Subject: Hand pump for dosing reagents straight from the bottle

Hello,

Our teaching and water-testing laboratories pour reagents into measuring cylinders hundreds of times a day. They spill, and the doses vary. We want a bottle-top liquid dispenser: a hand-worked piston pump that screws onto a reagent bottle and delivers a set volume through a spout. Please include a 500 ml bottle. Some of the reagents spoil in daylight. We need 8,000 sets a year.

Doses run from 1.2 to 9 ml, with no more than 0.25 ml between settings. A setting must not wander during a long run. Once adjusted at room temperature, a 9 ml dose should be true within 0.1 ml. With water, 9 ml in about 4 seconds should take no more than 25 N at the hand. Students will also jerk the pump against the end of its travel; allow 40 N.

The pump must fit GL45 necks (45 x 4 mm right-hand thread, 30 mm bore) and draw from our other bottles, which are 140 to 200 mm deep from the rim. The bottle must also take an ordinary GL45 cap. Flasks up to 140 mm tall and 90 mm across stand under the jet, on any side of the bottle. The whole set goes on a shelf with 370 mm of clear height and should weigh under 700 g empty.

The liquids are water, ethanol, bleach solution and dilute acids, never hydrofluoric, in rooms at 15 to 25 °C. Air must be cleared from the pump without throwing reagent away. The spout must not drip between doses, and its closure must not get lost. Staff take the pump apart by hand for rinsing.

Our group's labware works will make it. They mould plastics and work laboratory glass. Moulded threads need a pitch of at least 0.75 mm, and the glass shop grinds plain round surfaces only, with no slots or threads.

Regards,
Laboratory Supplies

## Design

**From a dose to a stroke**

I round the range out to 1 to 10 ml in steps of 0.2 ml, which gives 46 settings. The pump stands upright on the bottle's axis, so that the hand presses straight down over the base.

The bore decides the height. At 12 mm, 10 ml needs an 88 mm stroke. At 16 mm it needs 10,000 / 201 = 49.7 mm. The narrower pump would be about 39 mm taller and use nearly all of the 370 mm shelf. A 20 mm bore is shorter, but each 0.1 mm of stroke error then costs 31 µl instead of 20. I take 16 mm. The 25 N hand limit then means 1.2 bar in the liquid, and a 40 N push against a shut outlet means 2 bar.

The volume stop could be a clamped slider, but holding 40 N by friction at 0.3 takes 133 N of clamping, and a loose clamp wanders. A screw stop with 1 mm pitch needs 45 turns from end to end. I use a stair instead. A polypropylene (PP) tube hangs from the knob round the cylinder, with treads 7.2° wide and 0.995 mm apart, one for each 0.2 ml. A ring under the knob carries the stop and turns 324°.

A stop one tread wide would touch only about 1 mm², and 40 N would press it with about 40 MPa, more than PP stands. So the stop has six steps that match the stair. At the 1 ml end four of them still bear, and the pressure falls to about 10 MPa.

Two sprung 2 mm steel balls click the ring into a track of 50 notches on the sleeve's rim. The stop stands 3.5° from the next riser. Two guide ribs in the sleeve let the stair twist by about 1.6°, so it can't catch the wrong tread. The ribs differ in width, so the tube goes in one way only.

**A piston that keeps rubber out of the reagent**

The cylinder is borosilicate tube with a honed bore. A bare ground-glass piston would need matched pairs and can seize on dried salts. I put a PTFE jacket over a glass core. The jacket is closed at the bottom, and its lip is 0.08 mm larger than the bore on a wall 0.5 mm thick. An FKM O-ring inside springs the lip outward and stays dry.

The glass shop can't cut slots or threads, so glass is held by round shapes. The core has two shallow waists for beads in its neighbours. The cylinder has a swelling under a web in the sleeve, which keeps the rising piston from drawing it out of the block.

The valve block is PTFE, turned from rod, with its passages drilled in a jig. Its flange seals on the bottle's rim under the collar's lip. That clamp also lets the whole pump swing: 1.5 N·m on the collar gives roughly 1.5 / (0.2 × 0.045) = 170 N, and at friction 0.08 on two faces of 19 mm mean radius the spout turns at about 0.5 N·m. Air enters through a 1 mm pinhole in the cover and a vent in the block.

**Valves and priming**

The inlet is a 5 mm glass ball that sinks onto a cone. The outlet lies on its side, so its 4 mm ball needs a spring, and since the spring is wetted I make it of tantalum. It presses with 0.125 N on a seat circle of 6.3 mm², so the valve opens at 0.2 bar. The spout hangs 45 mm below the valve, a pull of only 4.5 mbar, so the valve stays shut between doses.

For priming, the liquid must be able to go back to the bottle. A parallel plug would need rubber rings in the reagent. I use a PTFE cone of 1 in 10 in a PFA barrel. In one position a cross hole leads to the nozzle; a quarter turn on, a groove leads to the return tube. An 18 N spring draws the cone in. With a slope of 0.05 that is 360 N over about 600 mm², or 0.6 MPa, against 0.2 MPa in the liquid at worst. At friction 0.1 the lever takes about 0.16 N·m. The cone can settle 1 mm as it wears or creeps.

**Getting the jet over the flask**

The nozzle stands 147 mm from the axis and 158 mm above the bench. A bare FEP tube (5 mm outside, 3 mm inside) is too limp: 1 N at its end, 87 mm out from its joint, bends it by more than 10 mm. A moulded PP arm covers and guides it, hooks behind wings on the cover and snaps down. The cap hangs on a flat strap, about 60 mm from the jet, where a 90 mm flask reaches only 45 mm.

The filling tube telescopes. Its foot reaches from about 128 mm below the rim to past 200 mm, where the lengths still overlap by nearly 40 mm.

**Making and assembling 8,000**

That number pays for moulds, so the housing, rings, stair, knob, lever and arm are PP mouldings with about 0.5° of draft on most walls. Small valve parts are moulded in ETFE and the valve body in PFA, with its cone bored afterwards. PTFE can't be injection moulded, so block, plug and jacket are turned. The finest moulded thread is 0.75 mm, in the plug's button. The bottle is blown in amber glass with a 3 mm wall; one more millimetre on the side alone would add more than 50 g. Balls and O-ring are bought.

Assembly starts at the block: cylinder, collar, cover, then the inlet valve. The finished outlet valve is pushed in and held by a clip. Tube, arm, lever and cap follow. The sleeve drops on and turns 45° until it snaps. Then come stair, scale ring, balls, springs and adjusting ring, then the piston with its knob, and last the tubes below the block. A hex key under the knob's insert calibrates the stroke, 0.2 ml a turn.

**What holds and what doesn't**

- Range and steps: met, 1 to 10 ml by 0.2 ml. Ticks alone would leave the user counting them, so each whole millilitre has its figure over a long tick, 2.5 mm tall, and one figure always shows in the window.
- Steady setting: met by the positive stair. A ring left exactly on a crest may stay there, with its tick off the index and the dose uncertain by one step. This stays open: crests and springs must be reworked so that the ring always drops into a notch.
- 9 ml within 0.1 ml: to be tested. About 150 mm of PP in the stroke's chain grows 0.018 mm a kelvin, or 3.6 µl, so the 10 K between the coldest and the warmest room cost under 0.04 ml. Small doses suffer more in proportion.
- Hand force: to be tested. The valve takes 4 N and I estimate 7 N for the lip. Lifting the knob takes about 8 N, more than the empty set weighs, so the other hand must steady the bottle.
- 40 N jerk: to be tested. The treads hold, but the sleeve's two lugs press the PTFE block with about 2 MPa, or twice that if one of them takes the whole pull, and PTFE creeps.
- GL45 necks and bottle depths: met, with a 29 mm spigot in the 30 mm bore. The 500 ml amber bottle has the same neck, so an ordinary cap fits it.
- Flasks on any side: met, with 18 mm above the tallest.
- Shelf: met, 330 mm with the knob down.
- Mass: met, about 600 g.
- Liquids: suitable materials wherever liquid runs; long soaking is to be tested. The spring under the cone is 304 steel, which bleach and acid pit; against drips it needs a more resistant alloy.
- Daylight: amber glass shields the stock, but the milky spout tube lies open to light at the arm's window and along its open underside, and must be covered at both.
- Priming without loss: the way back is there, but full clearing isn't shown. The outlet branches off 7 mm below the cylinder's floor, and the 3 mm hole above it can keep 0.05 ml of air. If strokes don't sweep that out, the branch must move up. The spout tube beyond the cock still has to fill (122 mm of 3 mm bore), so the first dose comes out about 0.9 ml short. To fill the spout beforehand without waste, hold a flask under it and press the knob slowly until liquid reaches the tip, then turn the lever and press the rest back into the bottle.
- No drips: the valve has ample margin; the tip is to be tested.
- Closure kept: met, but I estimate 22 N to start the cap back on, with a hand on the arm. Without that hand the bottle tips and can spill acid: on a foot of 30 mm radius, 6 N × 30 / 177 = 1 N up at the nozzle tips the empty set. So four grooves across the top of the arm, 20 to 35 mm from the jet, mark where to hold it while the cap goes on or comes off; whether students then keep the bottle standing is to be tested. If not, the cap must close without an upward push.
- Apart by hand: met for piston, spout and outlet valve, not yet shown for the sleeve. Its snap needs a firm twist, by estimate 1.6 N·m, or 90 N round a smooth 36 mm tube; if hands slip, the barb must be lower. On the inlet valve an 11 mm hexagon, 8 mm up inside the collar, might need a spanner, so it has a fluted finger grip instead, 15 mm across and 15 mm long, that reaches down to the collar's edge. Whether wet hands can turn it is to be tested.
- Works' limits on threads and glass: met for the pump. The bottle's neck thread can't be ground and has to come from the blow mould; whether the works can blow it is to be checked.

design.py (build123d, millimetres) builds the pieces and their assembly, and ends with product, the parts list, where each made piece names the folder of its shop programs. Its other words: bodies: what moves as one, the first standing still; joins: how the copies of a body hold; joints: a tree, each at 0 in the pose drawn; after: joints that move first; holds_by: the pair that keeps a setting, or hand, or load; stops: copies that meet at the end of a range; followers: pushed along until they touch; springs: their two ends; order: each copy with the way it comes from, and how far; show: about six seconds of the product at work; comes_out: pulls right out; along: threaded on before the wire is fixed; slings: cloth or cord fast to two bodies; yearly: how many are made in a year; spec: the ratings, loads, sizes and flows of such a product; turn: leaves its place by turning. Part 1 of 2:

FILE: design.py
"""Bottle-top dispenser, 1 to 10 ml in steps of 0.2, on a 500 ml amber bottle."""
from math import asin, cos, degrees, pi, radians, sin, sqrt, tan

from build123d import *


DRAFT, TAPER = 0.01, 0.5  # on moulded walls, as a slope and in degrees
TIGHT, SNUG = 0.1, 0.2  # interference of pressed seats: the larger where a face is moulded or extruded, or creeps
RUB = 0.08  # interference of the piston's lip
CUT = Mode.SUBTRACT

# Heights above the bench
COLLAR_Z, RIM_Z, FLANGE_Z, COLLAR_TOP = 151, 171, 173.3, 175.5
BOSS_Z, RETURN_Z, VENT_Z, OUTLET_Z, SLEEVE_Z = 182.3, 193, 195, 203, 215.3
WINDOW_Z, WINDOW_TOP, SLEEVE_TOP, RING_Z, RING_TOP, KNOB_Z, KNOB_TOP = 296.5, 302.5, 304.3, 304.6, 313, 314.4, 329
BLOCK_Z, PORT_Z, FLOOR_Z, BLOCK_TOP, CYLINDER_TOP = 167, 178, 210, 225, 302
FOOT_Z, STOP_Z, ADJUSTER_Z, CORE_TOP = 236, 293, 309, 322

# Bottle and collar: GL45 x 4
NECK_D, NECK_PITCH, NECK_BORE, THREAD_Z, THREAD_TOP = 45, 4, 30, 158, 170
BOTTLE_R, BOTTLE_WALL, BOTTLE_FLOOR, COLLAR_R, COLLAR_EDGE = 43, 3, 6, 25.85, 1.2
BOTTLE_OUTSIDE = [(0, 2), (18, 2, 40), (29, 0, 20), (38.8, 0, 9), (BOTTLE_R, 19, 50), (BOTTLE_R, 101, 25), (39.5, 110, 6), (38.2, 115, 10),
                  (21, 140, 14), (21, 147, 1), (23.6, 147.6, 1), (23.6, 149.9, 1), (21, 150.5, 1), (21, THREAD_Z - 1.5),
                  (NECK_D / 2, THREAD_Z), (NECK_D / 2, THREAD_TOP), (21.5, RIM_Z)]
BOTTLE_INSIDE = [(0, BOTTLE_FLOOR), (36.3, 4, 7), (BOTTLE_R - BOTTLE_WALL, 19, 45), (BOTTLE_R - BOTTLE_WALL, 100, 22), (35.4, 113.5, 15),
                 (18, 138.5, 15), (NECK_BORE / 2, 152, 20), (NECK_BORE / 2, RIM_Z + 1)]

# Pump
BORE, CYLINDER_D, FLARE, CORE_D, CORE_WALL = 16, 19, (0.7, 2.5), 14.8, 3.5
WEB_Z, WEB_TOP, SWELL = FOOT_Z - 3.5, FOOT_Z - 1.5, 2.2  # the sleeve's web stands over a swelling on the cylinder
JACKET_D, JACKET_LENGTH, JACKET_END = BORE - 0.2, 60, 4
SHANK_Z, SHANK_D = 8.5, JACKET_D + TIGHT - SNUG  # the core widens the jacket's shank by 0.2, and stands clear of its lip
LIP_D, LIP_Z, O_RING, GLAND_D, GLAND_W, CORE_NOSE = BORE + RUB, 6.6, (12, 1.5), 12.3, 2.2, 14.2
CORE_LENGTH, SOCKET_D = CORE_TOP - FLOOR_Z - JACKET_END, CORE_D + TIGHT - SNUG
KEY_W, KEY_DEPTH = 4, 0.4  # shallow round waists in the core, for the beads of jacket and adjuster
CORE_KEYS = (JACKET_LENGTH - JACKET_END - 4, CORE_LENGTH - 4)
BLOCK_D, FLANGE_D, SPIGOT_D = 30, 41.6, NECK_BORE - 1
BAYONET_D, BAYONET_W, BAYONET_Z, BAYONET_TURN = 26, 3, SLEEVE_Z + 2.7, 45  # the block's groove, its upper flank, and the sleeve's turn in it
KEYWAY_W, KEYWAY_Z, PEG_R, PEG_H, PEG_ARC, PEG_CATCH, PEGS = 8, 202, 16.7, 2, 12, 0.5, (150, 330)
PORT_D, PORT_THREAD, FINE = 12, 8, 1
RISER_D, RISER_X, RETURN_X, RETURN_BORE, RETURN_SLANT, VENT_Y, VENT_D = 3, 2.1, -10.5, 2.5, radians(8), -10.5, 2.5
OUTLET_D, OUTLET_DEPTH, RETURN_D, RETURN_DEPTH, TUBE_SOCKET = 10, 11, 6, 7.5, 8

# Volume setting
STEP = 200 / (pi * BORE**2 / 4)  # rise of a tread: 0.2 ml
CLICKS, SETTINGS, STOP_STEPS = 50, 46, 6
STROKE, CLICK = CLICKS * STEP, 360 / CLICKS
DIAL_TURN, SLACK, MARGIN = (SETTINGS - 1) * CLICK, 1, 3.5  # degrees: all clicks, travel past the end ones, stop to the next riser
TUBE_D, TUBE_THREAD, ADJUSTER_D, STAIR_R, STOP_R = 22, 6, 20, 13.3, 12
RIB_PLAY, RIB_DRAFT = 0.15, 0.007  # the low, polished flanks of the guide ribs take little draft: the stair twists by 1.6 degrees at most
RIB_R, RIBS = 13.9, {90: 2.6, 270: 1.6}  # guide ribs by angle: unlike widths, so that the stair goes in one way only
SLEEVE_R, SLEEVE_BORE_R, RING_R, BAND_R, SKIRT_R, RING_BORE_R, BEAD_Z = 17.8, 16, 19.1, 17.7, 15.8, 14.1, 295.4
BEAD_R, RACE_R, RACE_W = 16.5, 16.6, 2.5  # the scale ring's bead, and the groove that it runs in
RING_FLANGE, RING_WEB, BEAD_FLAT, NOTCH, FLANK = 1, 1.5, 15.3, 0.75, radians(35)
DETENTS, DETENT_R, DETENT_BALL, POCKET_D = (0, 180), 16.5, 2, 2.15  # two sprung balls click over the track in the sleeve's rim
DETENT_Z = SLEEVE_TOP - NOTCH + DETENT_BALL / 2 / cos(FLANK)
DETENT_LIFT = SLEEVE_TOP + DETENT_BALL / 2 - DETENT_Z
DETENT_WIRE, DETENT_FREE = 0.3, 7.4  # each spring presses with 1.7 N in a notch and 2.3 N on a crest
DETENT_SPRING_Z = DETENT_Z + sqrt((DETENT_BALL / 2) ** 2 - (DETENT_BALL / 2 - DETENT_WIRE) ** 2)
DETENT_SPRING = (DETENT_BALL, DETENT_WIRE, RING_TOP - RING_WEB - DETENT_SPRING_Z)  # outside, wire, fitted length
ADJUSTER_THREAD, HEX, FOOT_R, TAB = (12.4, 15.9), 6, 15.1, 3.7
LOCK_R, LOCK_SKIRT, LOCK_FLUTES = 12.2, 7, 36  # the knob's fluted skirt clicks over two ribs on the stepped tube
FINGER_R, FINGER_L, FINGER_W, FINGER_SLOTS, SLOT_ARC = 14.7, 6.5, 4, 8, 17.5  # the insert's snap fingers
COVER_R, INSERT_R, FLUTES = 17.6, 15, 24
# The scale's figures are made of straight bars: place, width and height of each bar, and the bars of 0 to 9
BARS = {"a": (0, 1.05, 1.4, 0.4), "b": (0.5, 0.525, 0.4, 1.45), "c": (0.5, -0.525, 0.4, 1.45), "d": (0, -1.05, 1.4, 0.4),
        "e": (-0.5, -0.525, 0.4, 1.45), "f": (-0.5, 0.525, 0.4, 1.45), "g": (0, 0, 1.4, 0.4), "i": (0, 0, 0.4, 2.5)}
DIGITS = ("abcdef", "i", "abdeg", "abcdg", "bcfg", "acdfg", "acdefg", "abc", "abcdefg", "abcdfg")

# Valves
INLET_BALL, INLET_LIFT, OUTLET_BALL, OUTLET_LIFT = 5, 2, 4, 1
INLET_BALL_Z, INLET_Z, FILLING_TOP = PORT_Z - INLET_LIFT - INLET_BALL / 2, 151.5, 168.5
SEAT_X, SEAT_D, SEAT_HEAD, SEAT_LENGTH, SEAT_MOUTH, PASSAGE = -6.5, 6.6, 4.7, 4, 2.3, 2.5
OUTLET_BALL_X = SEAT_X - SEAT_LENGTH + SEAT_MOUTH - OUTLET_BALL / sqrt(2)
SPRING_D, SPRING_WIRE, SPRING_LENGTH, SPRING_FREE = 3, 0.25, 8, 9
SPRING_X = OUTLET_BALL_X - sqrt((OUTLET_BALL / 2) ** 2 - (SPRING_D / 2 - SPRING_WIRE) ** 2)
INLET_THREAD = (BLOCK_Z - 0.4 - INLET_Z, BLOCK_Z + PORT_THREAD - 1 - INLET_Z)
PLUG_X, PLUG_D, PLUG_TAPER, BARREL_D, BARREL_Z, BARREL_TOP = -43.5, 10, 0.1, 14, 188.6, 210
HEAD_TOP, STEM_D, STEM_FLAT, STEM_TOP, GROOVE_FLOOR = 213, 8.5, 2.8, 222, 2.75
TAKE_UP = 1  # the plug may settle so far in its cone before washer or lever stop it
PLUG_FOOT, FOOT_FLAT, FOOT_FLAT_TOP, STUB_D, STUB_PITCH, STUB_RELIEF, STUB_Z = 187.2, 3.1, BARREL_Z + TAKE_UP, 6, 0.75, (5, 1.2), 182
WASHER_T, BUTTON_FLOOR, PLUG_SINK = 0.8, 181.5, 0.35  # the spring draws the cone so far past its first touch
PLUG_SPRING, PLUG_SPRING_FREE = (10.6, 0.9, BARREL_Z - WASHER_T - BUTTON_FLOOR), 15  # outside, wire, fitted length: 18 N draw the cone in
NIPPLE_D, NIPPLE_X, NIPPLE_THREAD, NUT_R, CLIP_X, CLIP_T, CLIP_NECK = 12, -60, 7, 8, -29.2, 2, 7
SPOUT_X, NUT_X, NUT_DEPTH, FERRULE_CONE = -54, -61.5, 8, (5.4, 8.4, 4.5)

# Tubes: outside diameter and wall
SPOUT_TUBE, FILLING_TUBE, INNER_TUBE, RETURN_TUBE = (5, 1), (7, 0.9), (5, 0.75), (4, 0.7)
FILLING_LENGTH, INNER_LENGTH, INNER_Z, INNER_SLANT = 110, 125, 10, 30
RETURN_DROP, RETURN_RADIUS, RETURN_ANGLE, RETURN_TAIL = 18, 30, 9, 27  # it leans in beside the filling tube, to enter narrow necks

# Spout
SEAM_X, NOZZLE_X, BEND_R, TIP_Z, ARM_END_Z = -26.5, -147, 26, 158, 172.3
TIP_BORE, TIP_CONE, TIP_SHANK = 1.5, 5, 5
BOSS_W, BOSS_R, NECK_W, WALL = 14.7, 7, 10, 2
WING_GAP, CATCH, CATCH_Z = (6, 22), 0.8, 2.5  # the arm hooks behind wings below and above this gap, and snaps under a ridge
LEVER_Z, LEVER_H, LEVER_HUB, LEVER_FOOT, LEVER_WALL, LEVER_REACH, LEVER_TURN, LUG = 215.5, 14.7, 9.9, 10.3, 1.6, 24.5, 90, 10
BUTTON_Z, CAP_Z, CAP_TOP, CAP_GROOVE, TETHER_Z, TETHER_T = 180.3, 152.5, 171.3, 6.6, 169, 0.5
CAP_GRIP, CAP_BEAD_Z, CAP_LIP = 0.1, 15.2, (0.5, 12, 16)  # the bead's interference on the tube and its height; the lip's wall, root and mouth
TETHER_W, TETHER_RING, TETHER_LEAD, TETHER_RUN, TETHER_R = 3, (CAP_GROOVE + 0.1, CAP_GROOVE + 1.4), 8.5, 13, 30
TETHER_DIP, TETHER_BOW, TETHER_FLARE = 10, 90, 30  # degrees: down from the cap, up to the arm, and the last of these, in which it widens
EYE_RISE, EYE_R, EYE_BORE = 12.6, 5.5, SPOUT_TUBE[0] + 0.2

# The arm, from the foot of its seam with the cover
ARM_H, ARM_END, ROOF_END, ARM_SILL = SLEEVE_Z - BOSS_Z, ARM_END_Z - BOSS_Z, -104, 3.4
BEND_X, BEND_Z = NOZZLE_X + BEND_R - SEAM_X, OUTLET_Z - BEND_R - BOSS_Z
# Its sections: x and z at the top, x and z at the bottom, half width, upper and lower corner radius
ARM = [(0.3, ARM_H, 0, 0, BOSS_W, BOSS_R, 0.4),
       (-11.5, 33, -11.5, 0.1, 14.6, 7.2, 0.4),
       (-23.5, 33.8, -23.5, 0.5, 14, 8.5, 0.4),
       (-34.5, 35, -34.5, 2.3, 12.9, 9.8, 0.4),
       (-45.5, 32.7, -45.5, 6.3, 11.2, 9.4, 0.4),
       (-57.5, 30.1, -57.5, 10.1, 9.5, 8.3, 0.5),
       (-69.5, 28.4, -69.5, 12.7, 8.1, 7.2, 1.2),
       (-81.5, 26.9, -81.5, 14.5, 7.1, 6.3, 2.8),
       (-93.5, 25.7, -92.5, 15, 6.5, 5.5, 4.4),
       (-105, 23.9, -101, 13.2, 6.3, 5.5, 5.4),
       (-115, 18.7, -107, 8.7, 6.3, 5.8, 5.8),
       (-122, 10.7, -111, 3.7, 6.3, 5.8, 5.8),
       (-125.8, 0.4, -113.2, -2.7, 6.3, 5.9, 5.9),
       (-126.9, ARM_END, -114.2, ARM_END, 6.3, 6, 6)]
# Its room, open below: x, roof, half width at the foot, corner radius
ARM_ROOM = [(-WALL, ARM_H - WALL, BOSS_W - WALL, BOSS_R - WALL), (-12.5, 31, 12.6, 5.3), (-23.5, 31.2, 12, 6), (-34.5, 31.7, 11, 7.3), (-45.5, 30.5, 9.3, 7.3),
            (-57.5, 28.1, 7.7, 6.3), (-69.5, 26.4, 6.3, 5.1), (-81.5, 24.9, 5, 3.9), (-93.5, 23.8, 4, 3), (ROOF_END, 22.3, 3.6, 2.7)]


def spin(*points, start=0, arc=360, mode=Mode.ADD):
    """Revolves an outline of (r, z) about Z; (r, z, R) rounds that corner."""
    with BuildSketch(Plane.XZ.rotated((0, 0, start))) as outline:
        Polygon(*[p[:2] for p in points], align=None)
        for p in points:
            if len(p) == 3:
                fillet(outline.vertices().sort_by_distance(p[:2])[0], p[2])
    return revolve(outline.sketch, Axis.Z, arc, mode=mode)


def ring(r0, r1, z0, z1, **how):
    return spin((r0, z0), (r1, z0), (r1, z1), (r0, z1), **how)


def flute(count, radius, low, high, start=0):
    """Round grooves about Z, whose floor runs from low to high, both (r, z)."""
    way = Vector(high[0] - low[0], 0, high[1] - low[1])
    centre = Vector(low[0], 0, low[1]) + Vector(way.Z, 0, -way.X).normalized() * radius
    with PolarLocations(0, count, start):
        add(Solid.make_cylinder(radius, way.length, Plane(centre, z_dir=way)), mode=CUT)


def drill(at, along, d, depth):
    """A hole with a point of 118 degrees."""
    point = Solid.make_cone(d / 2, 0, 0.3 * d, Plane.XY.offset(depth))
    add(Plane(at, z_dir=along) * Solid.make_cylinder(d / 2, depth).fuse(point), mode=CUT)


def pin(at, along, d0, d1, length, mode=Mode.ADD):
    plane = Plane(at, z_dir=along)
    add(Solid.make_cylinder(d0 / 2, length, plane) if d0 == d1 else Solid.make_cone(d0 / 2, d1 / 2, length, plane), mode=mode)


def faired(rows):
    """The rows with one more between each two, on a smooth curve, so that a loft through them runs fair."""
    ends = [[2 * a - b for a, b in zip(*pair)] for pair in (rows[:2], rows[:-3:-1])]
    run = [ends[0], *rows, ends[1]]
    between = [[(9 * (b + c) - a - d) / 16 for a, b, c, d in zip(*run[i:i + 4])] for i in range(len(rows) - 1)]
    return [row for pair in zip(rows, between) for row in pair] + [rows[-1]]


def arch(x_top, z_top, x_low, z_low, half, upper, lower=0):
    """A section across the spout; its sides lean in."""
    up = Vector(x_top - x_low, 0, z_top - z_low)
    high, narrow = up.length, half - 2 * DRAFT * up.length
    with BuildSketch(Plane((x_low, 0, z_low), x_dir=(0, 1, 0), z_dir=Vector(0, 1, 0).cross(up))) as section:
        Polygon((-half, 0), (half, 0), (narrow, high), (-narrow, high), align=None)
        fillet(section.vertices().group_by(Axis.Y)[-1], upper)
        if lower:
            fillet(section.vertices().group_by(Axis.Y)[0], lower)
    return section.sketch.face()


def vault(x0, x1, z0, z1, half, upper, mode=Mode.ADD):
    """An arch from x0 to x1 with draft on its ends."""
    lean = DRAFT * (z1 - z0)
    return loft([arch(x0 + lean, z1, x0, z0, half, upper), arch(x1 - lean, z1, x1, z0, half, upper)], ruled=True, mode=mode)


def make_bottle():
    with BuildPart() as bottle:
        spin(*BOTTLE_OUTSIDE, (0, RIM_Z))
        spin(*BOTTLE_INSIDE, (0, RIM_Z + 1), mode=CUT)
        marks = {ml: BOTTLE_FLOOR + ml * 1000 / (pi * (BOTTLE_R - BOTTLE_WALL) ** 2) for ml in range(100, 401, 50)}
        for ml, z in marks.items():
            ring(BOTTLE_R - 0.2, BOTTLE_R + 1, z - 0.4, z + 0.4, start=-38, arc=14 if ml % 100 else 23, mode=CUT)
        ring(BOTTLE_R - 0.2, BOTTLE_R + 1, marks[100] - 0.4, marks[400] + 0.4, start=-39, arc=1, mode=CUT)
    return bottle.part


def make_collar():
    high, lip, lead = COLLAR_TOP - COLLAR_Z, FLANGE_Z - COLLAR_Z, THREAD_Z - COLLAR_Z - 1
    with BuildPart() as collar:
        spin((23, 0), (COLLAR_R, 0, COLLAR_EDGE), (COLLAR_R - 0.1, 5, 1), (25.2, 6.2), (25, high, 2.5), (16.9, high), (16.9, lip),
             (NECK_D / 2, lip, 0.8), (NECK_D / 2, lead), (22.9, lead - 0.5))
        flute(60, 0.7, (COLLAR_R - 0.5, -1), (COLLAR_R - 0.6, 7), start=3)
    return collar.part


# Holes in the block: mouth, direction, diameter, depth
BLOCK_HOLES = [((-BLOCK_D / 2, 0, OUTLET_Z - RIM_Z), (1, 0, 0), OUTLET_D, OUTLET_DEPTH),
               ((-BLOCK_D / 2, 0, RETURN_Z - RIM_Z), (1, 0, 0), RETURN_D, RETURN_DEPTH),
               ((RISER_X, 0, FLOOR_Z - RIM_Z), (0, 0, -1), RISER_D, FLOOR_Z - PORT_Z + 1),
               ((-BLOCK_D / 2, 0, OUTLET_Z - RIM_Z), (1, 0, 0), PASSAGE, BLOCK_D / 2 + RISER_X),
               ((RETURN_X, 0, BLOCK_Z - RIM_Z), (0, 0, 1), RETURN_TUBE[0] - SNUG, TUBE_SOCKET),
               ((RETURN_X - TUBE_SOCKET / 2 * tan(RETURN_SLANT), 0, BLOCK_Z - RIM_Z), (sin(RETURN_SLANT), 0, cos(RETURN_SLANT)), RETURN_BORE, RETURN_Z - BLOCK_Z + 0.5),
               ((0, VENT_Y, BLOCK_Z - RIM_Z), (0, 0, 1), VENT_D, VENT_Z - BLOCK_Z + 1),
               ((0, -BLOCK_D / 2, VENT_Z - RIM_Z), (0, 1, 0), 1.5, BLOCK_D / 2 + VENT_Y)]


def make_block():
    """Its flange seals on the bottle's rim; two keyways take the cover's keys, and lead the sleeve's lugs to their groove"""
    low, flange, port, floor, neck, top = (z - RIM_Z for z in (BLOCK_Z, FLANGE_Z, PORT_Z, FLOOR_Z, BAYONET_Z, BLOCK_TOP))
    r = BLOCK_D / 2
    with BuildPart() as block:
        spin((0, low), (SPIGOT_D / 2 - 0.5, low), (SPIGOT_D / 2, low + 0.5), (SPIGOT_D / 2, 0), (FLANGE_D / 2, 0), (FLANGE_D / 2, flange),
             (r, flange), (r, top - 1), (r - 1, top), (0, top))
        ring(BAYONET_D / 2, r, neck - BAYONET_W, neck, mode=CUT)
        with BuildSketch(*[side.offset(BAYONET_D / 2) for side in (Plane.XZ, Plane.XZ.rotated((0, 0, 180)))]):
            SlotCenterPoint((0, top), (0, KEYWAY_Z - RIM_Z), KEYWAY_W)
        extrude(amount=r, mode=CUT)
        spin((0, floor), (CYLINDER_D / 2, floor), (CYLINDER_D / 2, top - 1), (CYLINDER_D / 2 + 0.5, top), (0, top), mode=CUT)
        ring(0, (PORT_D - FINE) / 2, low, port, mode=CUT)
        ring(0, PORT_D / 2, low, low + PORT_THREAD, mode=CUT)
        for hole in BLOCK_HOLES:
            drill(*hole)
    return block.part


# Holes in the cover: start, direction, diameter at each end, length
SPIGOT_HOLES = [((-13, 0, z - BOSS_Z), (-1, 0, 0), d + 0.5, d + 0.8, 20) for z, d in ((OUTLET_Z, OUTLET_D), (RETURN_Z, RETURN_D))]
PINHOLE = ((0, -14.5, VENT_Z - BOSS_Z), (0, -1, 0), 1, 1, 4)


def boss_room(grow=0, mode=CUT):
    """The inside of the cover's boss, open below"""
    high = SLEEVE_Z - BOSS_Z
    with BuildPart() as room:
        vault(SEAM_X + WALL - grow, -5, -1, high - WALL + grow, BOSS_W - WALL + grow, BOSS_R - WALL)
        vault(CLIP_X - 0.3 - grow, -20, -1, high - 6 + grow, NECK_W - WALL + grow, 2.5)
        spin((0, -2), (17.7 - grow, -2), (18.1 - grow, high), (0, high), mode=CUT)
    return add(room.part, mode=mode)


def ridges(x, length, *section):
    """A ridge along X on each side of the spout; its section is of (y, z)."""
    with BuildSketch(Plane.YZ.offset(x)) as both:
        Polygon(*section, align=None)
        mirror(about=Plane.YZ)
    return extrude(both.sketch, length, dir=(1, 0, 0))


def make_cover():
    """Origin at the foot of the boss."""
    high, step, foot, r = SLEEVE_Z - BOSS_Z, COLLAR_TOP + 0.3 - BOSS_Z, FLANGE_Z - BOSS_Z, COVER_R
    bore = BLOCK_D / 2 + 0.15
    with BuildPart() as cover:
        spin((0, 0), (r, 0), (r - DRAFT * high, high), (0, high))  # narrower upward for draft
        flute(FLUTES, 7, (r - 0.4 + DRAFT, -1), (r - 0.4 - DRAFT * (high + 1), high + 1), start=180 / FLUTES)
        mirror(about=Plane.XY)
        split(bisect_by=Plane.XY.offset(step))
        ring(0, 16.7, foot, step)
        loft([arch(SEAM_X + 0.1 + DRAFT * high, high, SEAM_X + 0.1, 0, BOSS_W, BOSS_R), arch(-5, high, -5, 0, BOSS_W, BOSS_R)], ruled=True)
        vault(SEAM_X - 4.7, SEAM_X - WALL - 0.1, 0, high - 3, 12.3, 5.5)  # wings, neck and catch for the arm
        with Locations((SEAM_X - 4, 0, sum(WING_GAP) / 2)):
            Box(6, 2 * BOSS_W, WING_GAP[1] - WING_GAP[0], mode=CUT)
        vault(SEAM_X - 5, -22, 0, high - 4, NECK_W, 4.5)
        ridges(SEAM_X - 3, 4, (NECK_W - 0.4, CATCH_Z - 0.7), (NECK_W + CATCH, CATCH_Z), (NECK_W + CATCH, CATCH_Z + 0.4), (NECK_W - 0.4, CATCH_Z + 2.5))
        with Locations((SEAM_X - 4, 0)):  # lets the clip's tab out
            Box(4, 10.6, 4.6, mode=CUT)
        spin((0, foot), (bore + DRAFT * (high - foot), foot), (bore, high), (0, high), mode=CUT)
        boss_room()
        with BuildSketch(Plane.XY.offset(high)):  # keys that turn the block with the spout
            with GridLocations(KEYWAY_W - 1.6, BLOCK_D - 0.4, 2, 2):
                Rectangle(1.6, 3.2)
        extrude(amount=KEYWAY_Z - SLEEVE_Z, taper=TAPER)
        for angle in PEGS:  # they stop the sleeve with its window over the spout
            ring(bore + 0.1, PEG_R, high, high + PEG_H, start=angle, arc=PEG_ARC)
        for hole in (*SPIGOT_HOLES, PINHOLE):
            pin(*hole, CUT)
    return cover.part


def cylinder_outside(stock=0):
    r, seat, swell = (CYLINDER_D + SNUG) / 2, BLOCK_TOP + 1 - FLOOR_Z, WEB_Z - 1.1 - FLOOR_Z
    return [(r + stock, 0), (r + stock, seat), (r, swell - SWELL, 1.6), (r + SWELL, swell, 1.6), (r, swell + SWELL, 1.6), (r, CYLINDER_TOP - FLOOR_Z)]


def make_cylinder():
    high = CYLINDER_TOP - FLOOR_Z
    with BuildPart() as cylinder:  # precision bore with a flared mouth
        spin((BORE / 2, 0), *cylinder_outside(), (BORE / 2 + FLARE[0], high), (BORE / 2, high - FLARE[1]))
    return cylinder.part


def window(mode):
    ring(15.5, 20, WINDOW_Z - SLEEVE_Z, WINDOW_TOP - SLEEVE_Z, start=160, arc=40, mode=mode)  # a wall stays under the track


def lug_windows(mode):
    """Openings in the sleeve's web, over its two lugs"""
    low, high, r = BAYONET_Z - 0.6 - SLEEVE_Z, WEB_TOP - SLEEVE_Z, BLOCK_D / 2 + 0.17
    with BuildPart() as windows:
        with BuildSketch(Plane.XY.offset(low)):
            with PolarLocations(r - 1, 2, 90 - BAYONET_TURN):
                Rectangle(4.5, KEYWAY_W)
        extrude(amount=high - low, taper=-2 * TAPER)
        spin((0, low), (r, low), (r + DRAFT * (high - low), high), (0, high), mode=Mode.INTERSECT)
    add(windows.part, mode=mode)


def make_sleeve(grooved=True):
    high, lug, web, floor, bead, sill = (z - SLEEVE_Z for z in (SLEEVE_TOP, BAYONET_Z, WEB_Z, WEB_TOP, BEAD_Z, WINDOW_Z))
    bore, glass = lambda z: SLEEVE_BORE_R - DRAFT * (high - z), (CYLINDER_D + SNUG) / 2
    with BuildPart() as rebate:  # the cover's peg runs along it, and snaps past a barb whose steep flank holds against the ring's torque
        ring(BLOCK_D / 2, PEG_R + 0.1, 0, PEG_H + 0.3, start=-BAYONET_TURN - 2, arc=BAYONET_TURN + 2 + PEG_ARC)
        with BuildSketch(), Locations((PEG_R, -0.05)):
            Polygon((0.5, 0.5), (-PEG_CATCH, -PEG_CATCH), (-PEG_CATCH, -1.3), (0.2, -5), align=None)
        extrude(amount=2 * PEG_H, mode=CUT)
    with BuildPart() as sleeve:  # its web holds the cylinder down, and carries the stepped tube while the knob is off
        spin((BLOCK_D / 2 + DRAFT * web, 0), (SLEEVE_R, 0), (SLEEVE_R, high - 1.7), (19, high - 1), (19, high), (SLEEVE_BORE_R, high),
             (bore(floor), floor), (glass + 0.25, floor), (glass + 0.25, web + 1), (glass + 1.25, web), (BLOCK_D / 2, web))
        lug_windows(CUT)
        with BuildSketch(*[Plane.YZ.rotated((0, 0, angle - BAYONET_TURN)).offset(BAYONET_D / 2 + 0.2) for angle in (90, 270)]):  # bayonet lugs with a ramp
            half = KEYWAY_W / 2 - 0.2
            Polygon((-half, 0), (half, 0), (half, lug), (2 - half, lug), (-half, lug - 0.5), align=None)
        extrude(amount=2.5)
        with PolarLocations(0, len(PEGS), PEGS[0]):
            add(rebate.part, mode=CUT)
        for (angle, width), short in zip(RIBS.items(), (0.4, TAB + 0.3)):  # two guide ribs; the taller also ends the ring's turn
            for rise in (0, STOP_Z - short - WEB_TOP):
                with BuildSketch(Plane.XY.offset(floor + rise)):
                    with PolarLocations(RIB_R + DRAFT * rise + 1.2, 1, angle):
                        Rectangle(2.4, width - 2 * RIB_DRAFT * rise)
            loft(ruled=True)
        if grooved:
            ring(SLEEVE_BORE_R - 1, RACE_R, bead - RACE_W, bead, mode=CUT)
        window(CUT)
        with Locations((-SLEEVE_R, 0, sill - 2.5)):  # index mark
            Box(0.4, 0.5, 4, mode=CUT)
        with BuildSketch(Plane.YZ.offset(SLEEVE_BORE_R - 0.5)):  # wavy track for the detent balls: its flanks meet in crests
            mouth = (NOTCH + 0.1) / tan(FLANK)
            Polygon((0, high - NOTCH), (mouth, high + 0.1), (-mouth, high + 0.1), align=None)
        notch = extrude(amount=BAND_R - SLEEVE_BORE_R + 0.4, dir=(1, 0, 0), mode=Mode.PRIVATE)
        with PolarLocations(0, CLICKS):
            add(notch, mode=CUT)
    return sleeve.part


def make_stepped_tube():
    """A stair of treads winds round it, one for each click of the ring"""
    neck, stair, tread = KNOB_Z - FOOT_Z, STOP_Z - FOOT_Z, STOP_Z - STROKE - FOOT_Z
    top, mouth = neck + TUBE_THREAD, CYLINDER_TOP + 2 - FOOT_Z
    with BuildPart() as tube:
        spin((0, 0), (FOOT_R, 0), (FOOT_R, 3), (STAIR_R + DRAFT * (stair - 3), 3), (STAIR_R, stair), (0, stair))
        for i in range(-1, CLICKS - 1):
            ring(5, FOOT_R, tread + max(i, 0) * STEP, stair, start=i * CLICK, arc=CLICK, mode=CUT)
        with Locations([Rot(0, 0, (i + 1) * CLICK) * Pos(5, 0, tread + i * STEP) * Rot(-3, 0, 0) for i in range(CLICKS - 2)]):  # draft on the risers
            Box(10, 1, 2, align=(Align.MIN, Align.MAX, Align.MIN), mode=CUT)
        with Locations(Rot(0, 0, -CLICK) * Pos(5, 0, tread) * Rot(1, 0, 0)):  # and on the stair's tall end
            Box(10, 1.2, stair, align=Align.MIN, mode=CUT)
        spin((0, 0), (TUBE_D / 2 + DRAFT * neck, 0), (TUBE_D / 2, neck), (TUBE_D / 2, top), (0, top))
        spin((0, 0), (9.8 + DRAFT * mouth, 0), (9.8, mouth), (9.3, mouth + 3), (9.15, top), (0, top), mode=CUT)
        for angle, width in RIBS.items():  # notches for the sleeve's ribs
            with PolarLocations(RIB_R + 0.9, 1, angle):
                Box(2, width + RIB_PLAY, 8, mode=CUT)
        for y in (LOCK_R - 1.05, 1.05 - LOCK_R):  # ribs that lock the knob's thread
            pin((0, y, neck - LOCK_SKIRT), (0, 0, 1), 2, 2, 2)
            pin((0, y, neck - LOCK_SKIRT + 2), (0, 0, 1), 2, 0.6, 1)
    return tube.part


def dogs(play, mode):
    """The four dogs between the two rings, each with one slanted flank."""
    with BuildPart() as dog:
        with BuildSketch(Plane.YZ):
            Polygon((-8.2, 0), (9.8 + play, 0), (9.8 + play, RING_FLANGE), (8.2 + play, 2.7 + play), (-8.2, 2.7 + play), align=None)
        extrude(amount=RING_R + 1, dir=(1, 0, 0))
        ring(BAND_R - play, RING_R - 0.05 + 3 * play, 0, 4, mode=Mode.INTERSECT)
    with PolarLocations(0, 4, -20):
        add(dog.part, mode=mode)


def ring_flutes():
    flute(FLUTES, 10, (RING_R - 0.3, -1), (RING_R - 0.45, 10), start=180 / FLUTES)


def make_scale_ring():
    low, bead, sill, top = (z - RING_Z for z in (STOP_Z, BEAD_Z, WINDOW_Z, RING_TOP))
    seat, stop, rise = top - RING_WEB - 0.2, low + 7, STOP_Z - TAB - WEB_TOP
    rib = degrees(asin((RIBS[90] / 2 - RIB_DRAFT * rise) / (RIB_R + DRAFT * rise)))
    with BuildPart() as scale_ring:
        spin((RING_BORE_R + 0.08, low), (15.5, low), (BEAD_R, bead - 0.5), (BEAD_R, bead), (SKIRT_R - 0.1, bead), (SKIRT_R, 0), (RING_R, 0), (RING_R, RING_FLANGE),
             (SKIRT_R, RING_FLANGE), (SKIRT_R - 0.1, seat), (15.25, seat), (15.25, top - 0.7), (15.65, top - 0.7), (15.35, top), (RING_BORE_R + 0.15, top), (RING_BORE_R, stop))
        dogs(0, Mode.ADD)
        ring_flutes()
        for j in range(STOP_STEPS):  # stepped stop
            ring(STOP_R, 15, low + j * STEP, stop, start=-MARGIN, arc=(j + 1) * CLICK)
        spin((RING_BORE_R + 0.15, low - TAB), (15.45, low - TAB), (15.5, low), (RING_BORE_R + 0.1, low),  # tab that meets the taller rib
             start=90 + rib + SLACK, arc=360 - DIAL_TURN - 2 * (rib + SLACK))
        with BuildSketch(Plane.XY.offset(RING_FLANGE)):  # two pockets guide the detent balls and their springs
            with PolarLocations(DETENT_R - 0.2, len(DETENTS), DETENTS[0]):
                Rectangle(2, POCKET_D + 2)
        extrude(amount=seat - RING_FLANGE - 0.5, taper=TAPER)
        for angle in DETENTS:
            pin(Vector(DETENT_R, 0, -1).rotate(Axis.Z, angle), (0, 0, 1), POCKET_D, POCKET_D + 2 * DRAFT * (seat + 1), seat + 1, CUT)
        with Locations((0, 0, seat)), PolarLocations(BEAD_FLAT, len(DETENTS), DETENTS[0]):  # the upper bead has a flat over each pocket
            Box(1, 8, top - seat, align=(Align.MIN, Align.CENTER, Align.MIN), mode=CUT)
        for count, length in ((range(0, SETTINGS, 5), 2), ([k for k in range(SETTINGS) if k % 5], 1.2)):  # whole millilitres, and fifths
            with Locations([Rot(0, 0, 180 - k * CLICK) * Pos(SKIRT_R + 0.4, 0, sill + length / 2) for k in count]):
                Box(1, 1, length, rotation=(0, 0, 45), mode=CUT)
        for k in range(0, SETTINGS, 5):  # figures over the long ticks, from 10 ml down to 1
            digits = str((CLICKS - k) // 5)
            with BuildSketch(Plane.YZ.rotated((0, 0, 180 - k * CLICK)).offset(SKIRT_R - 0.3)):
                for place, digit in enumerate(digits):
                    for x, y, width, height in [BARS[bar] for bar in DIGITS[int(digit)]]:
                        with Locations((x + 1.6 * place - 0.8 * (len(digits) - 1), sill + 3.6 + y)):
                            Rectangle(width, height)
            extrude(amount=1, mode=CUT)
    return scale_ring.part


def make_adjusting_ring():
    top, low = RING_TOP - RING_Z, RING_FLANGE + 0.2
    with BuildPart() as adjusting_ring:
        spin((BAND_R + 0.05, low), (RING_R, low), (RING_R - 0.1, top, 0.5), (15.75, top), (15.75, top - 0.7), (15.3, top - 0.7),
             (15.3, top - RING_WEB), (BAND_R - 0.05, top - RING_WEB))
        ring_flutes()
        dogs(0.35, CUT)
    return adjusting_ring.part


def make_detent():
    return make_tube(*DETENT_SPRING)


def make_knob():
    high, hub, roof = KNOB_TOP - KNOB_Z, TUBE_D / 2, 11.8
    seat, ledge = high - 1, high - 1 - FINGER_L
    with BuildPart() as knob:
        spin((17.4, 0), (19.1, 0), (19.5, 5.6, 2.5), (22.5, 7, 0.8), (22.3, 9, 3), (19.4, 14, 6), (INSERT_R + 0.1, high), (INSERT_R + 0.1, seat),
             (ADJUSTER_D / 2, seat), (ADJUSTER_D / 2, TUBE_THREAD), (hub, TUBE_THREAD), (hub, 0), (LOCK_R - 0.45, 0), (LOCK_R - 0.35, -LOCK_SKIRT), (13, -LOCK_SKIRT),
             (13.2, roof), (FINGER_R, roof), (FINGER_R + 0.05, ledge), (FINGER_R + 1.1, ledge), (FINGER_R + 1.2, roof, 0.5), (17.2, roof, 0.5))
        flute(20, 7, (22.9, 8), (17.9, 14.8), start=9)
        with Locations((0, 0, -LOCK_SKIRT / 2)), PolarLocations(LOCK_R - 1.2, LOCK_FLUTES):  # thread lock
            Cone(1.2, 1.1, LOCK_SKIRT, mode=CUT)
        for i in range(FINGER_SLOTS):  # places for the insert's fingers
            ring(13.3, FINGER_R, roof - 1, high, start=i * 360 / FINGER_SLOTS - SLOT_ARC / 2, arc=SLOT_ARC, mode=CUT)
    return knob.part


def make_insert():
    """Its hexagon and two snap fingers lock the adjuster to the knob"""
    r, barb = FINGER_R - 0.05, -FINGER_L
    with BuildPart() as insert:
        spin((r - 1, 0), (r, 0), (r, barb + 0.05), (r + 0.5, barb - 0.2), (r + 0.5, barb - 0.6), (r - 0.1, barb - 2), (r - 0.6, barb - 2))
        with BuildSketch():
            Rectangle(3 * INSERT_R, FINGER_W)
        extrude(amount=barb - 2, taper=TAPER, mode=Mode.INTERSECT)
        spin((0, 1.6), (10, 1.6, 50), (INSERT_R, 1.3), (INSERT_R, 0), (0, 0))
        with BuildSketch():
            RegularPolygon(HEX / 2, 6, major_radius=False)
        extrude(amount=-5.6, taper=TAPER)
        pin((0, 0, 0), (0, 0, -1), 3.4, 3.6, 5.6, CUT)
        with Locations((0, INSERT_R)):  # a notch, and behind it a ledge for the blade that lifts it
            Box(4, 3, 4, mode=CUT)
            Box(4, 7, 1.4, mode=CUT)
    return insert.part


def key_bead(r, z, interference=0):
    """A bead in a bore of radius r, from above; it lies in a waist of the core."""
    crest = (CORE_D - KEY_DEPTH - interference) / 2
    return [(r, z + 1.8), (crest, z + 0.7), (crest, z - 0.7), (r, z - 1.8)]


ADJUSTER_SOCKET = [(SOCKET_D / 2, CORE_TOP - ADJUSTER_Z), *key_bead(SOCKET_D / 2, FLOOR_Z + JACKET_END + CORE_KEYS[1] - ADJUSTER_Z), (SOCKET_D / 2, 1)]


def make_adjuster(socket=ADJUSTER_SOCKET):
    """Screwed down with a 6 mm key, it shortens the stroke"""
    ceiling, (thread, top) = CORE_TOP - ADJUSTER_Z, ADJUSTER_THREAD
    with BuildPart() as adjuster:
        spin((CORE_D / 2 + 0.3, 0), (8.8, 0), (8.95, thread), (ADJUSTER_D / 2, thread), (ADJUSTER_D / 2, top), (0, top), (0, ceiling), *socket)
        with BuildSketch(Plane.XY.offset(ceiling)):
            RegularPolygon(HEX / 2 + 0.1, 6, major_radius=False)
        extrude(amount=top, mode=CUT)
    return adjuster.part


def make_tube(d, wall, length, slant=0):
    with BuildPart() as tube:
        ring(d / 2 - wall, d / 2, -d, length)
        split(bisect_by=Plane.XY.rotated((0, -slant, 0)))
    return tube.part


def core_outside(stock=0):
    """A slim nose with the O-ring's groove, a lead-in at each end, and two waists."""
    r, nose, floor = (CORE_D + TIGHT) / 2, CORE_NOSE / 2, GLAND_D / 2 + stock
    low, high = (LIP_Z - JACKET_END + side * GLAND_W / 2 for side in (-1, 1))
    waists = [p for z in CORE_KEYS for p in ((r + stock, z - KEY_W / 2), (r - KEY_DEPTH, z, 5), (r + stock, z + KEY_W / 2))]
    return [(nose - 0.4, 0), (nose, 0.6), (nose, low), (floor, low, 0.5), (floor, high, 0.5), (nose, high), (nose, 5), (r + stock, 6.5),
            *waists, (r + stock, CORE_LENGTH - 1), (nose, CORE_LENGTH)]


def make_core():
    bore = (CORE_D + TIGHT) / 2 - CORE_WALL
    with BuildPart() as core:
        spin((bore, 0), *core_outside(), (bore, CORE_LENGTH))
    return core.part


def make_o_ring():
    with BuildPart() as o_ring:  # lies dry inside the jacket, and springs its lip against the glass
        Torus(sum(O_RING) / 2, O_RING[1] / 2)
    return o_ring.part


JACKET_OUTSIDE = [(JACKET_D / 2 - 0.4, 0), (JACKET_D / 2, 0.4),
                  (JACKET_D / 2, LIP_Z - 0.7), (LIP_D / 2, LIP_Z - 0.2), (LIP_D / 2, LIP_Z + 0.2), (JACKET_D / 2, LIP_Z + 0.7),
                  (SHANK_D / 2, SHANK_Z), (SHANK_D / 2, JACKET_LENGTH)]
JACKET_INSIDE = [(SOCKET_D / 2, JACKET_LENGTH), *key_bead(SOCKET_D / 2, JACKET_END + CORE_KEYS[0], SNUG),
                 (SOCKET_D / 2, SHANK_Z), (CORE_D / 2, LIP_Z + 0.7), (CORE_D / 2, JACKET_END)]


def make_jacket():
    with BuildPart() as jacket:  # its wiping lip stands on a free, thin wall; its shank and bead are shrunk on the core
        spin((0, 0), *JACKET_OUTSIDE, *JACKET_INSIDE, (0, JACKET_END))
    return jacket.part


INLET_SOCKET = ((0, 0, 0), (0, 0, 1), FILLING_TUBE[0] - SNUG, FILLING_TOP - INLET_Z + 0.5)


def make_inlet_body(drilled=True):
    """A cone seat under four ribs that guide the ball"""
    top, socket, (grip, thread) = PORT_Z - INLET_Z, FILLING_TOP - INLET_Z, INLET_THREAD
    apex, bore = INLET_BALL_Z - INLET_Z - INLET_BALL / sqrt(2), FILLING_TUBE[0] / 2
    with BuildPart() as body:
        spin((0, 0), (7.55, 0, 0.8), (7.7, grip), (0, grip))  # a finger grip, down to the collar's edge
        flute(6, 2.5, (5.85, -1), (6, grip + 1))
        spin((0, grip), (PORT_D / 2, grip), (PORT_D / 2, thread), (5.4, thread + 0.6), (5.3, top), (0, top))
        spin((0, 0), (bore + 0.6, 0), (bore + 0.15, 0.8), (bore + 0.08, socket - 3.2), (bore - 0.25, socket - 2.2), (bore - 0.3, socket),  # only the socket's end grips the tube
             (1.5, socket + 0.9), (1.5, apex + 1.5), (3.65, apex + 3.65), (3.75, top), (0, top), mode=CUT)
        for angle in range(45, 360, 90):
            spin((2.6, apex + 2.4), (4, apex + 2.4), (4, top), (2.7, top), start=angle - 10, arc=20)
        if drilled:
            drill(*INLET_SOCKET)
    return body.part


def make_slide_bush():
    """On the filling tube's foot; the extension slides airtight in its lip"""
    socket, lip = (FILLING_TUBE[0] - SNUG) / 2, (INNER_TUBE[0] - SNUG) / 2
    with BuildPart() as bush:
        spin((lip + 0.3, -4), (lip, -3.5), (lip, -3.1), (lip + 0.3, -2), (lip + 0.35, 0), (socket - 0.04, 0), (socket + 0.04, 7), (socket + 0.3, 8),
             (socket + 1.1, 8), (socket + 1, -0.6), (lip + 1, -1.6), (lip + 0.8, -4))
    return bush.part


def make_seat():
    """The end of the block's socket keeps it in the spigot; out of the block, a nail behind its head pulls it"""
    r, cone = (SEAT_D + SNUG) / 2, lambda r: SEAT_X + BLOCK_D / 2 - OUTLET_DEPTH + 0.2 - 0.6 * (OUTLET_D / 2 - r)
    with BuildPart() as seat:
        spin((1.6, cone(1.6)), (SEAT_HEAD, cone(SEAT_HEAD)), (SEAT_HEAD, -1.2), (r + 0.4, -1.2), (r + 0.4, 0), (r, 0), (r, 3), (r - 0.3, SEAT_LENGTH),
             (SEAT_MOUTH, SEAT_LENGTH), (PASSAGE / 2, SEAT_LENGTH - SEAT_MOUTH + PASSAGE / 2))
    return seat.part


def make_ball(d):
    with BuildPart() as ball:
        Sphere(d / 2)
    return ball.part


def make_spring():
    return make_tube(SPRING_D, SPRING_WIRE, SPRING_LENGTH)


def cone_d(z):
    """The barrel's bore, so high above the bench."""
    return PLUG_D + PLUG_TAPER * (z - BARREL_TOP)


def plug_d(z):
    return cone_d(z + PLUG_SINK)


def make_valve_body(stock=0):
    """Origin where the plug's axis crosses the outlet's"""
    low, top, back = BARREL_Z - OUTLET_Z, BARREL_TOP - OUTLET_Z, RETURN_Z - OUTLET_Z
    tip, neck, nose, return_tip = SEAT_X - PLUG_X, CLIP_X + CLIP_T + 0.05 - PLUG_X, PLUG_X - NIPPLE_X, RETURN_DEPTH - 1 - BLOCK_D / 2 - PLUG_X
    seat, spring = tip - SEAT_LENGTH, SPRING_X - SPRING_LENGTH - PLUG_X
    ball_stop = OUTLET_BALL_X - OUTLET_LIFT - PLUG_X - sqrt((OUTLET_BALL / 2) ** 2 - 1.75**2)
    with BuildPart() as spigot:  # holds the outlet valve; its ribs guide and stop the ball and carry the spring
        spin((0, 0), (CLIP_NECK / 2, 0), (CLIP_NECK / 2, neck), ((OUTLET_D + SNUG) / 2, neck), ((OUTLET_D + SNUG) / 2, tip - 0.8), (OUTLET_D / 2 - 0.4, tip), (0, tip))
        spin((0, spring - 3), (2.85, spring - 2), (3, seat), (SEAT_D / 2, seat), (SEAT_D / 2, tip), (0, tip), mode=CUT)
        for angle in range(45, 360, 90):
            spin((1.15, spring - 3), (3.2, spring - 3), (3.2, seat - 0.2), (2.3, seat - 0.2), (2.25, ball_stop), (1.75, ball_stop), (1.7, spring), (1.2, spring), start=angle - 15, arc=30)
    with BuildPart() as body:
        ring(0, BARREL_D / 2, low, top)
        add(spigot.part, rotation=(0, 90, 0))
        pin((0, 0, back), (1, 0, 0), RETURN_D + SNUG, RETURN_D + SNUG, return_tip - 0.6)
        pin((return_tip - 0.6, 0, back), (1, 0, 0), RETURN_D + SNUG, RETURN_D - 0.4, 0.6)
        pin((0, 0, 0), (-1, 0, 0), 8, 8, nose - NIPPLE_THREAD)
        pin((NIPPLE_THREAD - nose, 0, 0), (-1, 0, 0), NIPPLE_D, NIPPLE_D, NIPPLE_THREAD)
        with Locations((neck - CLIP_T / 2, 0, CLIP_NECK / 4)):  # a square shoulder for the clip's hooks
            Box(CLIP_T, CLIP_NECK, CLIP_NECK / 2)
        with Locations((0, 0, back / 2)):  # the web bears on the boss
            Box(SEAM_X - 5 - PLUG_X, WALL, -back, align=(Align.MIN, Align.CENTER, Align.CENTER))
        pin((0, 0, low), (0, 0, 1), cone_d(BARREL_Z) - stock, PLUG_D - stock, top - low, CUT)
        pin((0, 0, 0), (1, 0, 0), PASSAGE - 0.5, PASSAGE - 0.2, spring - 2, CUT)
        pin((0, 0, 0), (-1, 0, 0), PASSAGE, PASSAGE + 0.3, nose, CUT)
        pin((SPOUT_X - PLUG_X, 0, 0), (-1, 0, 0), SPOUT_TUBE[0] + 0.1, SPOUT_TUBE[0] + 0.3, SPOUT_X - NIPPLE_X, CUT)
        pin((FERRULE_CONE[2] - nose, 0, 0), (-1, 0, 0), *FERRULE_CONE, CUT)
        pin((0, 0, back), (1, 0, 0), PASSAGE - 0.3, PASSAGE + 0.4, return_tip, CUT)
    return body.part


def make_clip():
    """Comes from below, past the return spigot, and hooks over the neck; it pulls out by its tab"""
    r = CLIP_NECK / 2
    with BuildPart() as clip:
        with BuildSketch():
            with Locations((0, -7.25)):
                RectangleRounded(13, 26.5, 1.5)
            jaw = [(r + 0.1, -13.5), (r + 0.1, r - 0.05), (r - 0.5, r + 0.55), (r - 0.5, r + 0.8), (r + 0.4, 6)]
            Polygon(*jaw, *[(-x, y) for x, y in jaw[::-1]], align=None, mode=CUT)
        extrude(amount=CLIP_T)
        with BuildSketch():
            with Locations((0, -19.5)):
                Rectangle(10, 2)
        extrude(amount=-7, taper=TAPER)
    return clip.part


def make_plug():
    """A cone of 1 in 10: the cross hole feeds the nozzle; a quarter turn on, the groove feeds the return"""
    stub, low, flat, neck, top = (z - OUTLET_Z for z in (STUB_Z, PLUG_FOOT, FOOT_FLAT_TOP, HEAD_TOP, STEM_TOP))
    relief, thread = STUB_RELIEF[0] / 2, low - STUB_RELIEF[1]
    with BuildPart() as plug:
        spin((0, stub), (STUB_D / 2 - 0.5, stub), (STUB_D / 2, stub + 0.5), (STUB_D / 2, thread), (relief, thread), (relief, low),
             (plug_d(PLUG_FOOT) / 2, low), (plug_d(HEAD_TOP) / 2, neck), (STEM_D / 2, neck), (STEM_D / 2, top - 0.5), (STEM_D / 2 - 0.5, top), (0, top))
        pin((-PLUG_D, 0, 0), (1, 0, 0), PASSAGE, PASSAGE, 2 * PLUG_D, CUT)
        with BuildSketch(Plane.XZ.offset(GROOVE_FLOOR)):
            with Locations((0, (RETURN_Z - OUTLET_Z) / 2)):
                SlotCenterToCenter(OUTLET_Z - RETURN_Z, PASSAGE, rotation=90)
        extrude(amount=PLUG_D, mode=CUT)
        with Locations((0, -STEM_FLAT, neck), (0, -FOOT_FLAT, flat - top)):  # flats for lever and washer
            Box(PLUG_D, PLUG_D, top, align=(Align.CENTER, Align.MAX, Align.MIN), mode=CUT)
    return plug.part


def make_washer():
    with BuildPart() as washer:  # turns with the plug, so that nothing unscrews the button
        with BuildSketch():
            Circle(plug_d(BARREL_Z) / 2 + 0.1)
            split(bisect_by=Plane.XZ.offset(FOOT_FLAT + 0.05), keep=Keep.BOTTOM)
        hole = extrude(amount=WASHER_T, mode=Mode.PRIVATE)
        ring(0, 6.4, 0, WASHER_T)
        add(hole, mode=CUT)
    return washer.part


def make_plug_spring():
    return make_tube(*PLUG_SPRING)

def make_button():
    high, floor = PLUG_FOOT - BUTTON_Z, BUTTON_FLOOR - BUTTON_Z
    with BuildPart() as button:  # a cap nut on the plug, with a well for the spring
        spin((0, 0), (6.3, 0, 1.4), (6.4, high), (5.55, high), (5.45, floor), (4.3, floor), (4.2, high), (STUB_D / 2, high), (STUB_D / 2, floor), (0, floor))
    return button.part


def lever_form(inset, mode=Mode.ADD):
    """A hub blended into a blade, or the room that lies so far inside it."""
    with BuildSketch() as plan:
        Circle(LEVER_HUB - inset)
        with Locations((-LEVER_REACH / 2, 0)):
            SlotCenterToCenter(LEVER_REACH, 2 * (4.6 - inset))
        fillet(plan.vertices().sort_by_distance((inset - LEVER_HUB, 0))[:2], 12 + inset)
    return extrude(plan.sketch, LEVER_H - inset, taper=6.5, mode=mode)


def stem_section(z, play):
    with BuildSketch(Plane.XY.offset(z)) as section:
        Circle(STEM_D / 2 + play)
        split(bisect_by=Plane.XZ.offset(STEM_FLAT + play), keep=Keep.BOTTOM)
    return section.sketch.face()


def make_lever():
    low, ceiling = HEAD_TOP - LEVER_Z, LEVER_H - LEVER_WALL
    with BuildPart() as lug:  # a rib from hub to skirt, whose foot is a stop
        with BuildSketch(Plane.XY.offset(low + 0.3)):
            Polygon(*[Vector(r, 0).rotate(Axis.Z, side * (LUG - 0.5)) for r, side in ((5, -1), (9, -1), (9, 1), (5, 1))], align=None)
        extrude(amount=ceiling - low, dir=(0, 0, 1), taper=-TAPER)
        spin((9.3, 0), (12, 0), (12, LEVER_H), (7.5, LEVER_H), mode=CUT)
    with BuildPart() as lever:
        lever_form(0)
        fillet(lever.edges().group_by(Axis.Z)[-1], 0.8)
        spin((0, 0), (LEVER_FOOT, 0), (LEVER_FOOT - 0.05, 0.5), (LEVER_HUB - 0.4, 1.8), (0, 1.8))
        spin((LEVER_FOOT + 0.1, 0), (30, 0), (30, 12), (28.1, 12), (28, 9.5, 1.5), mode=CUT)
        lever_form(LEVER_WALL, CUT)
        spin((0, low), (5.6, low), (5.75, ceiling), (0, ceiling))
        with PolarLocations(0, 2, 90):
            add(lug.part)
        grip = STEM_TOP - LEVER_Z  # the socket grips the flatted stem
        loft([stem_section(z, play) for z, play in ((low, 0.1), (grip - 8, 6 * DRAFT - SNUG / 2), (grip - 2, -SNUG / 2), (grip, -SNUG / 2), (ceiling, -0.15))], ruled=True, mode=CUT)
    return lever.part


def arm_room(grow=0, mode=CUT):
    sections = [arch(x - (0.3 if x == -WALL else 0), roof + grow, x, -1, half + grow, r + grow) for x, roof, half, r in faired(faired(ARM_ROOM))]
    return loft(sections, mode=mode)


def arm_channel(grow=0, mode=CUT):
    """The bed of the tube in the bend, open upward."""
    nozzle, floor = BEND_X - BEND_R, BEND_R - SPOUT_TUBE[0] / 2 - 1.4
    with BuildPart() as channel:
        for rise in (-6, 1, 7, 13, 18, 22.5, 38):
            r = SPOUT_TUBE[0] / 2 + 0.2 + DRAFT * rise + grow
            end = BEND_X - sqrt(max(floor**2 - rise**2, 0)) + grow if rise > 0 else nozzle + r + 0.05
            with BuildSketch(Plane.XY.offset(BEND_Z + rise)):
                with Locations(((nozzle - r + end) / 2, 0)):
                    SlotOverall(end - nozzle + r, 2 * r)
        loft(ruled=True)
        split(bisect_by=Plane.YZ.offset(ROOF_END), keep=Keep.BOTTOM)
    return add(channel.part, mode=mode)


def make_arm():
    floor = LEVER_Z - TAKE_UP - SLEEVE_Z
    with BuildPart() as seat:  # the lever's seat, its hole, and the two notches that stop it
        spin((0, floor), (LEVER_HUB + 0.7, floor), (20, 4.4), (0, 4.4))  # sunk, so that the plug can settle in its cone
        ring(0, 6.1, -4, 0)
        for angle in (90, 270):
            ring(0, 9.4, -4, 0, start=angle - LUG, arc=LEVER_TURN + 2 * LUG)
    with BuildPart() as arm:
        loft([arch(*section) for section in faired(faired(ARM))])
        arm_room()
        vault(-4, WALL, -1, ARM_H - 4, NECK_W + CATCH + 0.2, 4.5, CUT)  # straddles the boss's neck, passes its wings and snaps under its ridges
        vault(-4, WALL, *WING_GAP, BOSS_W - WALL - 0.35, 0.3, CUT)
        ridges(-WALL + 0.1, WALL - 0.2, (NECK_W + CATCH + 0.3, 0.1), (NECK_W + CATCH + 0.3, CATCH_Z + 0.1), (NECK_W + 0.1, CATCH_Z - 0.5), (NECK_W + 0.1, CATCH_Z - 0.9))
        arm_channel()
        for i in range(4):  # grooves that mark where to hold the arm while the cap goes on or off
            pin((-87 - 4 * i, -BOSS_W, 27.3 - 0.43 * i), (0, 1, 0), 3, 3, 2 * BOSS_W, CUT)
        with BuildSketch(Plane.XZ) as opening:  # window over the bend
            with Locations((ROOF_END, ARM_SILL)):
                Rectangle(30, 30, align=(Align.MAX, Align.MIN))
            with Locations((BEND_X, BEND_Z)):
                Circle(BEND_R + 2, mode=CUT)
            fillet(opening.vertices().sort_by_distance((BEND_X, BEND_Z))[:2], 2)
        extrude(amount=BOSS_W, both=True, mode=CUT)
        with Locations((PLUG_X - SEAM_X, 0, ARM_H)):
            add(seat.part, mode=CUT)
    return arm.part


def bent_tube(d, wall, feed, radius, angle, tail):
    """Runs down Z, then bends toward +X."""
    with BuildPart() as tube:
        with BuildLine(Plane.XZ):
            bend = JernArc(Line((0, 0), (0, -feed)) @ 1, (0, -1), radius, angle)
            PolarLine(bend @ 1, tail, angle - 90)
        with BuildSketch():
            Circle(d / 2)
            Circle(d / 2 - wall, mode=CUT)
        sweep()
    return tube.part


SPOUT_PATH = (SPOUT_X - NOZZLE_X - BEND_R, BEND_R, 90, OUTLET_Z - BEND_R - TIP_Z - TIP_CONE)
RETURN_PATH = (RETURN_DROP, RETURN_RADIUS, RETURN_ANGLE, RETURN_TAIL)


def make_discharge_tube():
    return bent_tube(*SPOUT_TUBE, *SPOUT_PATH)
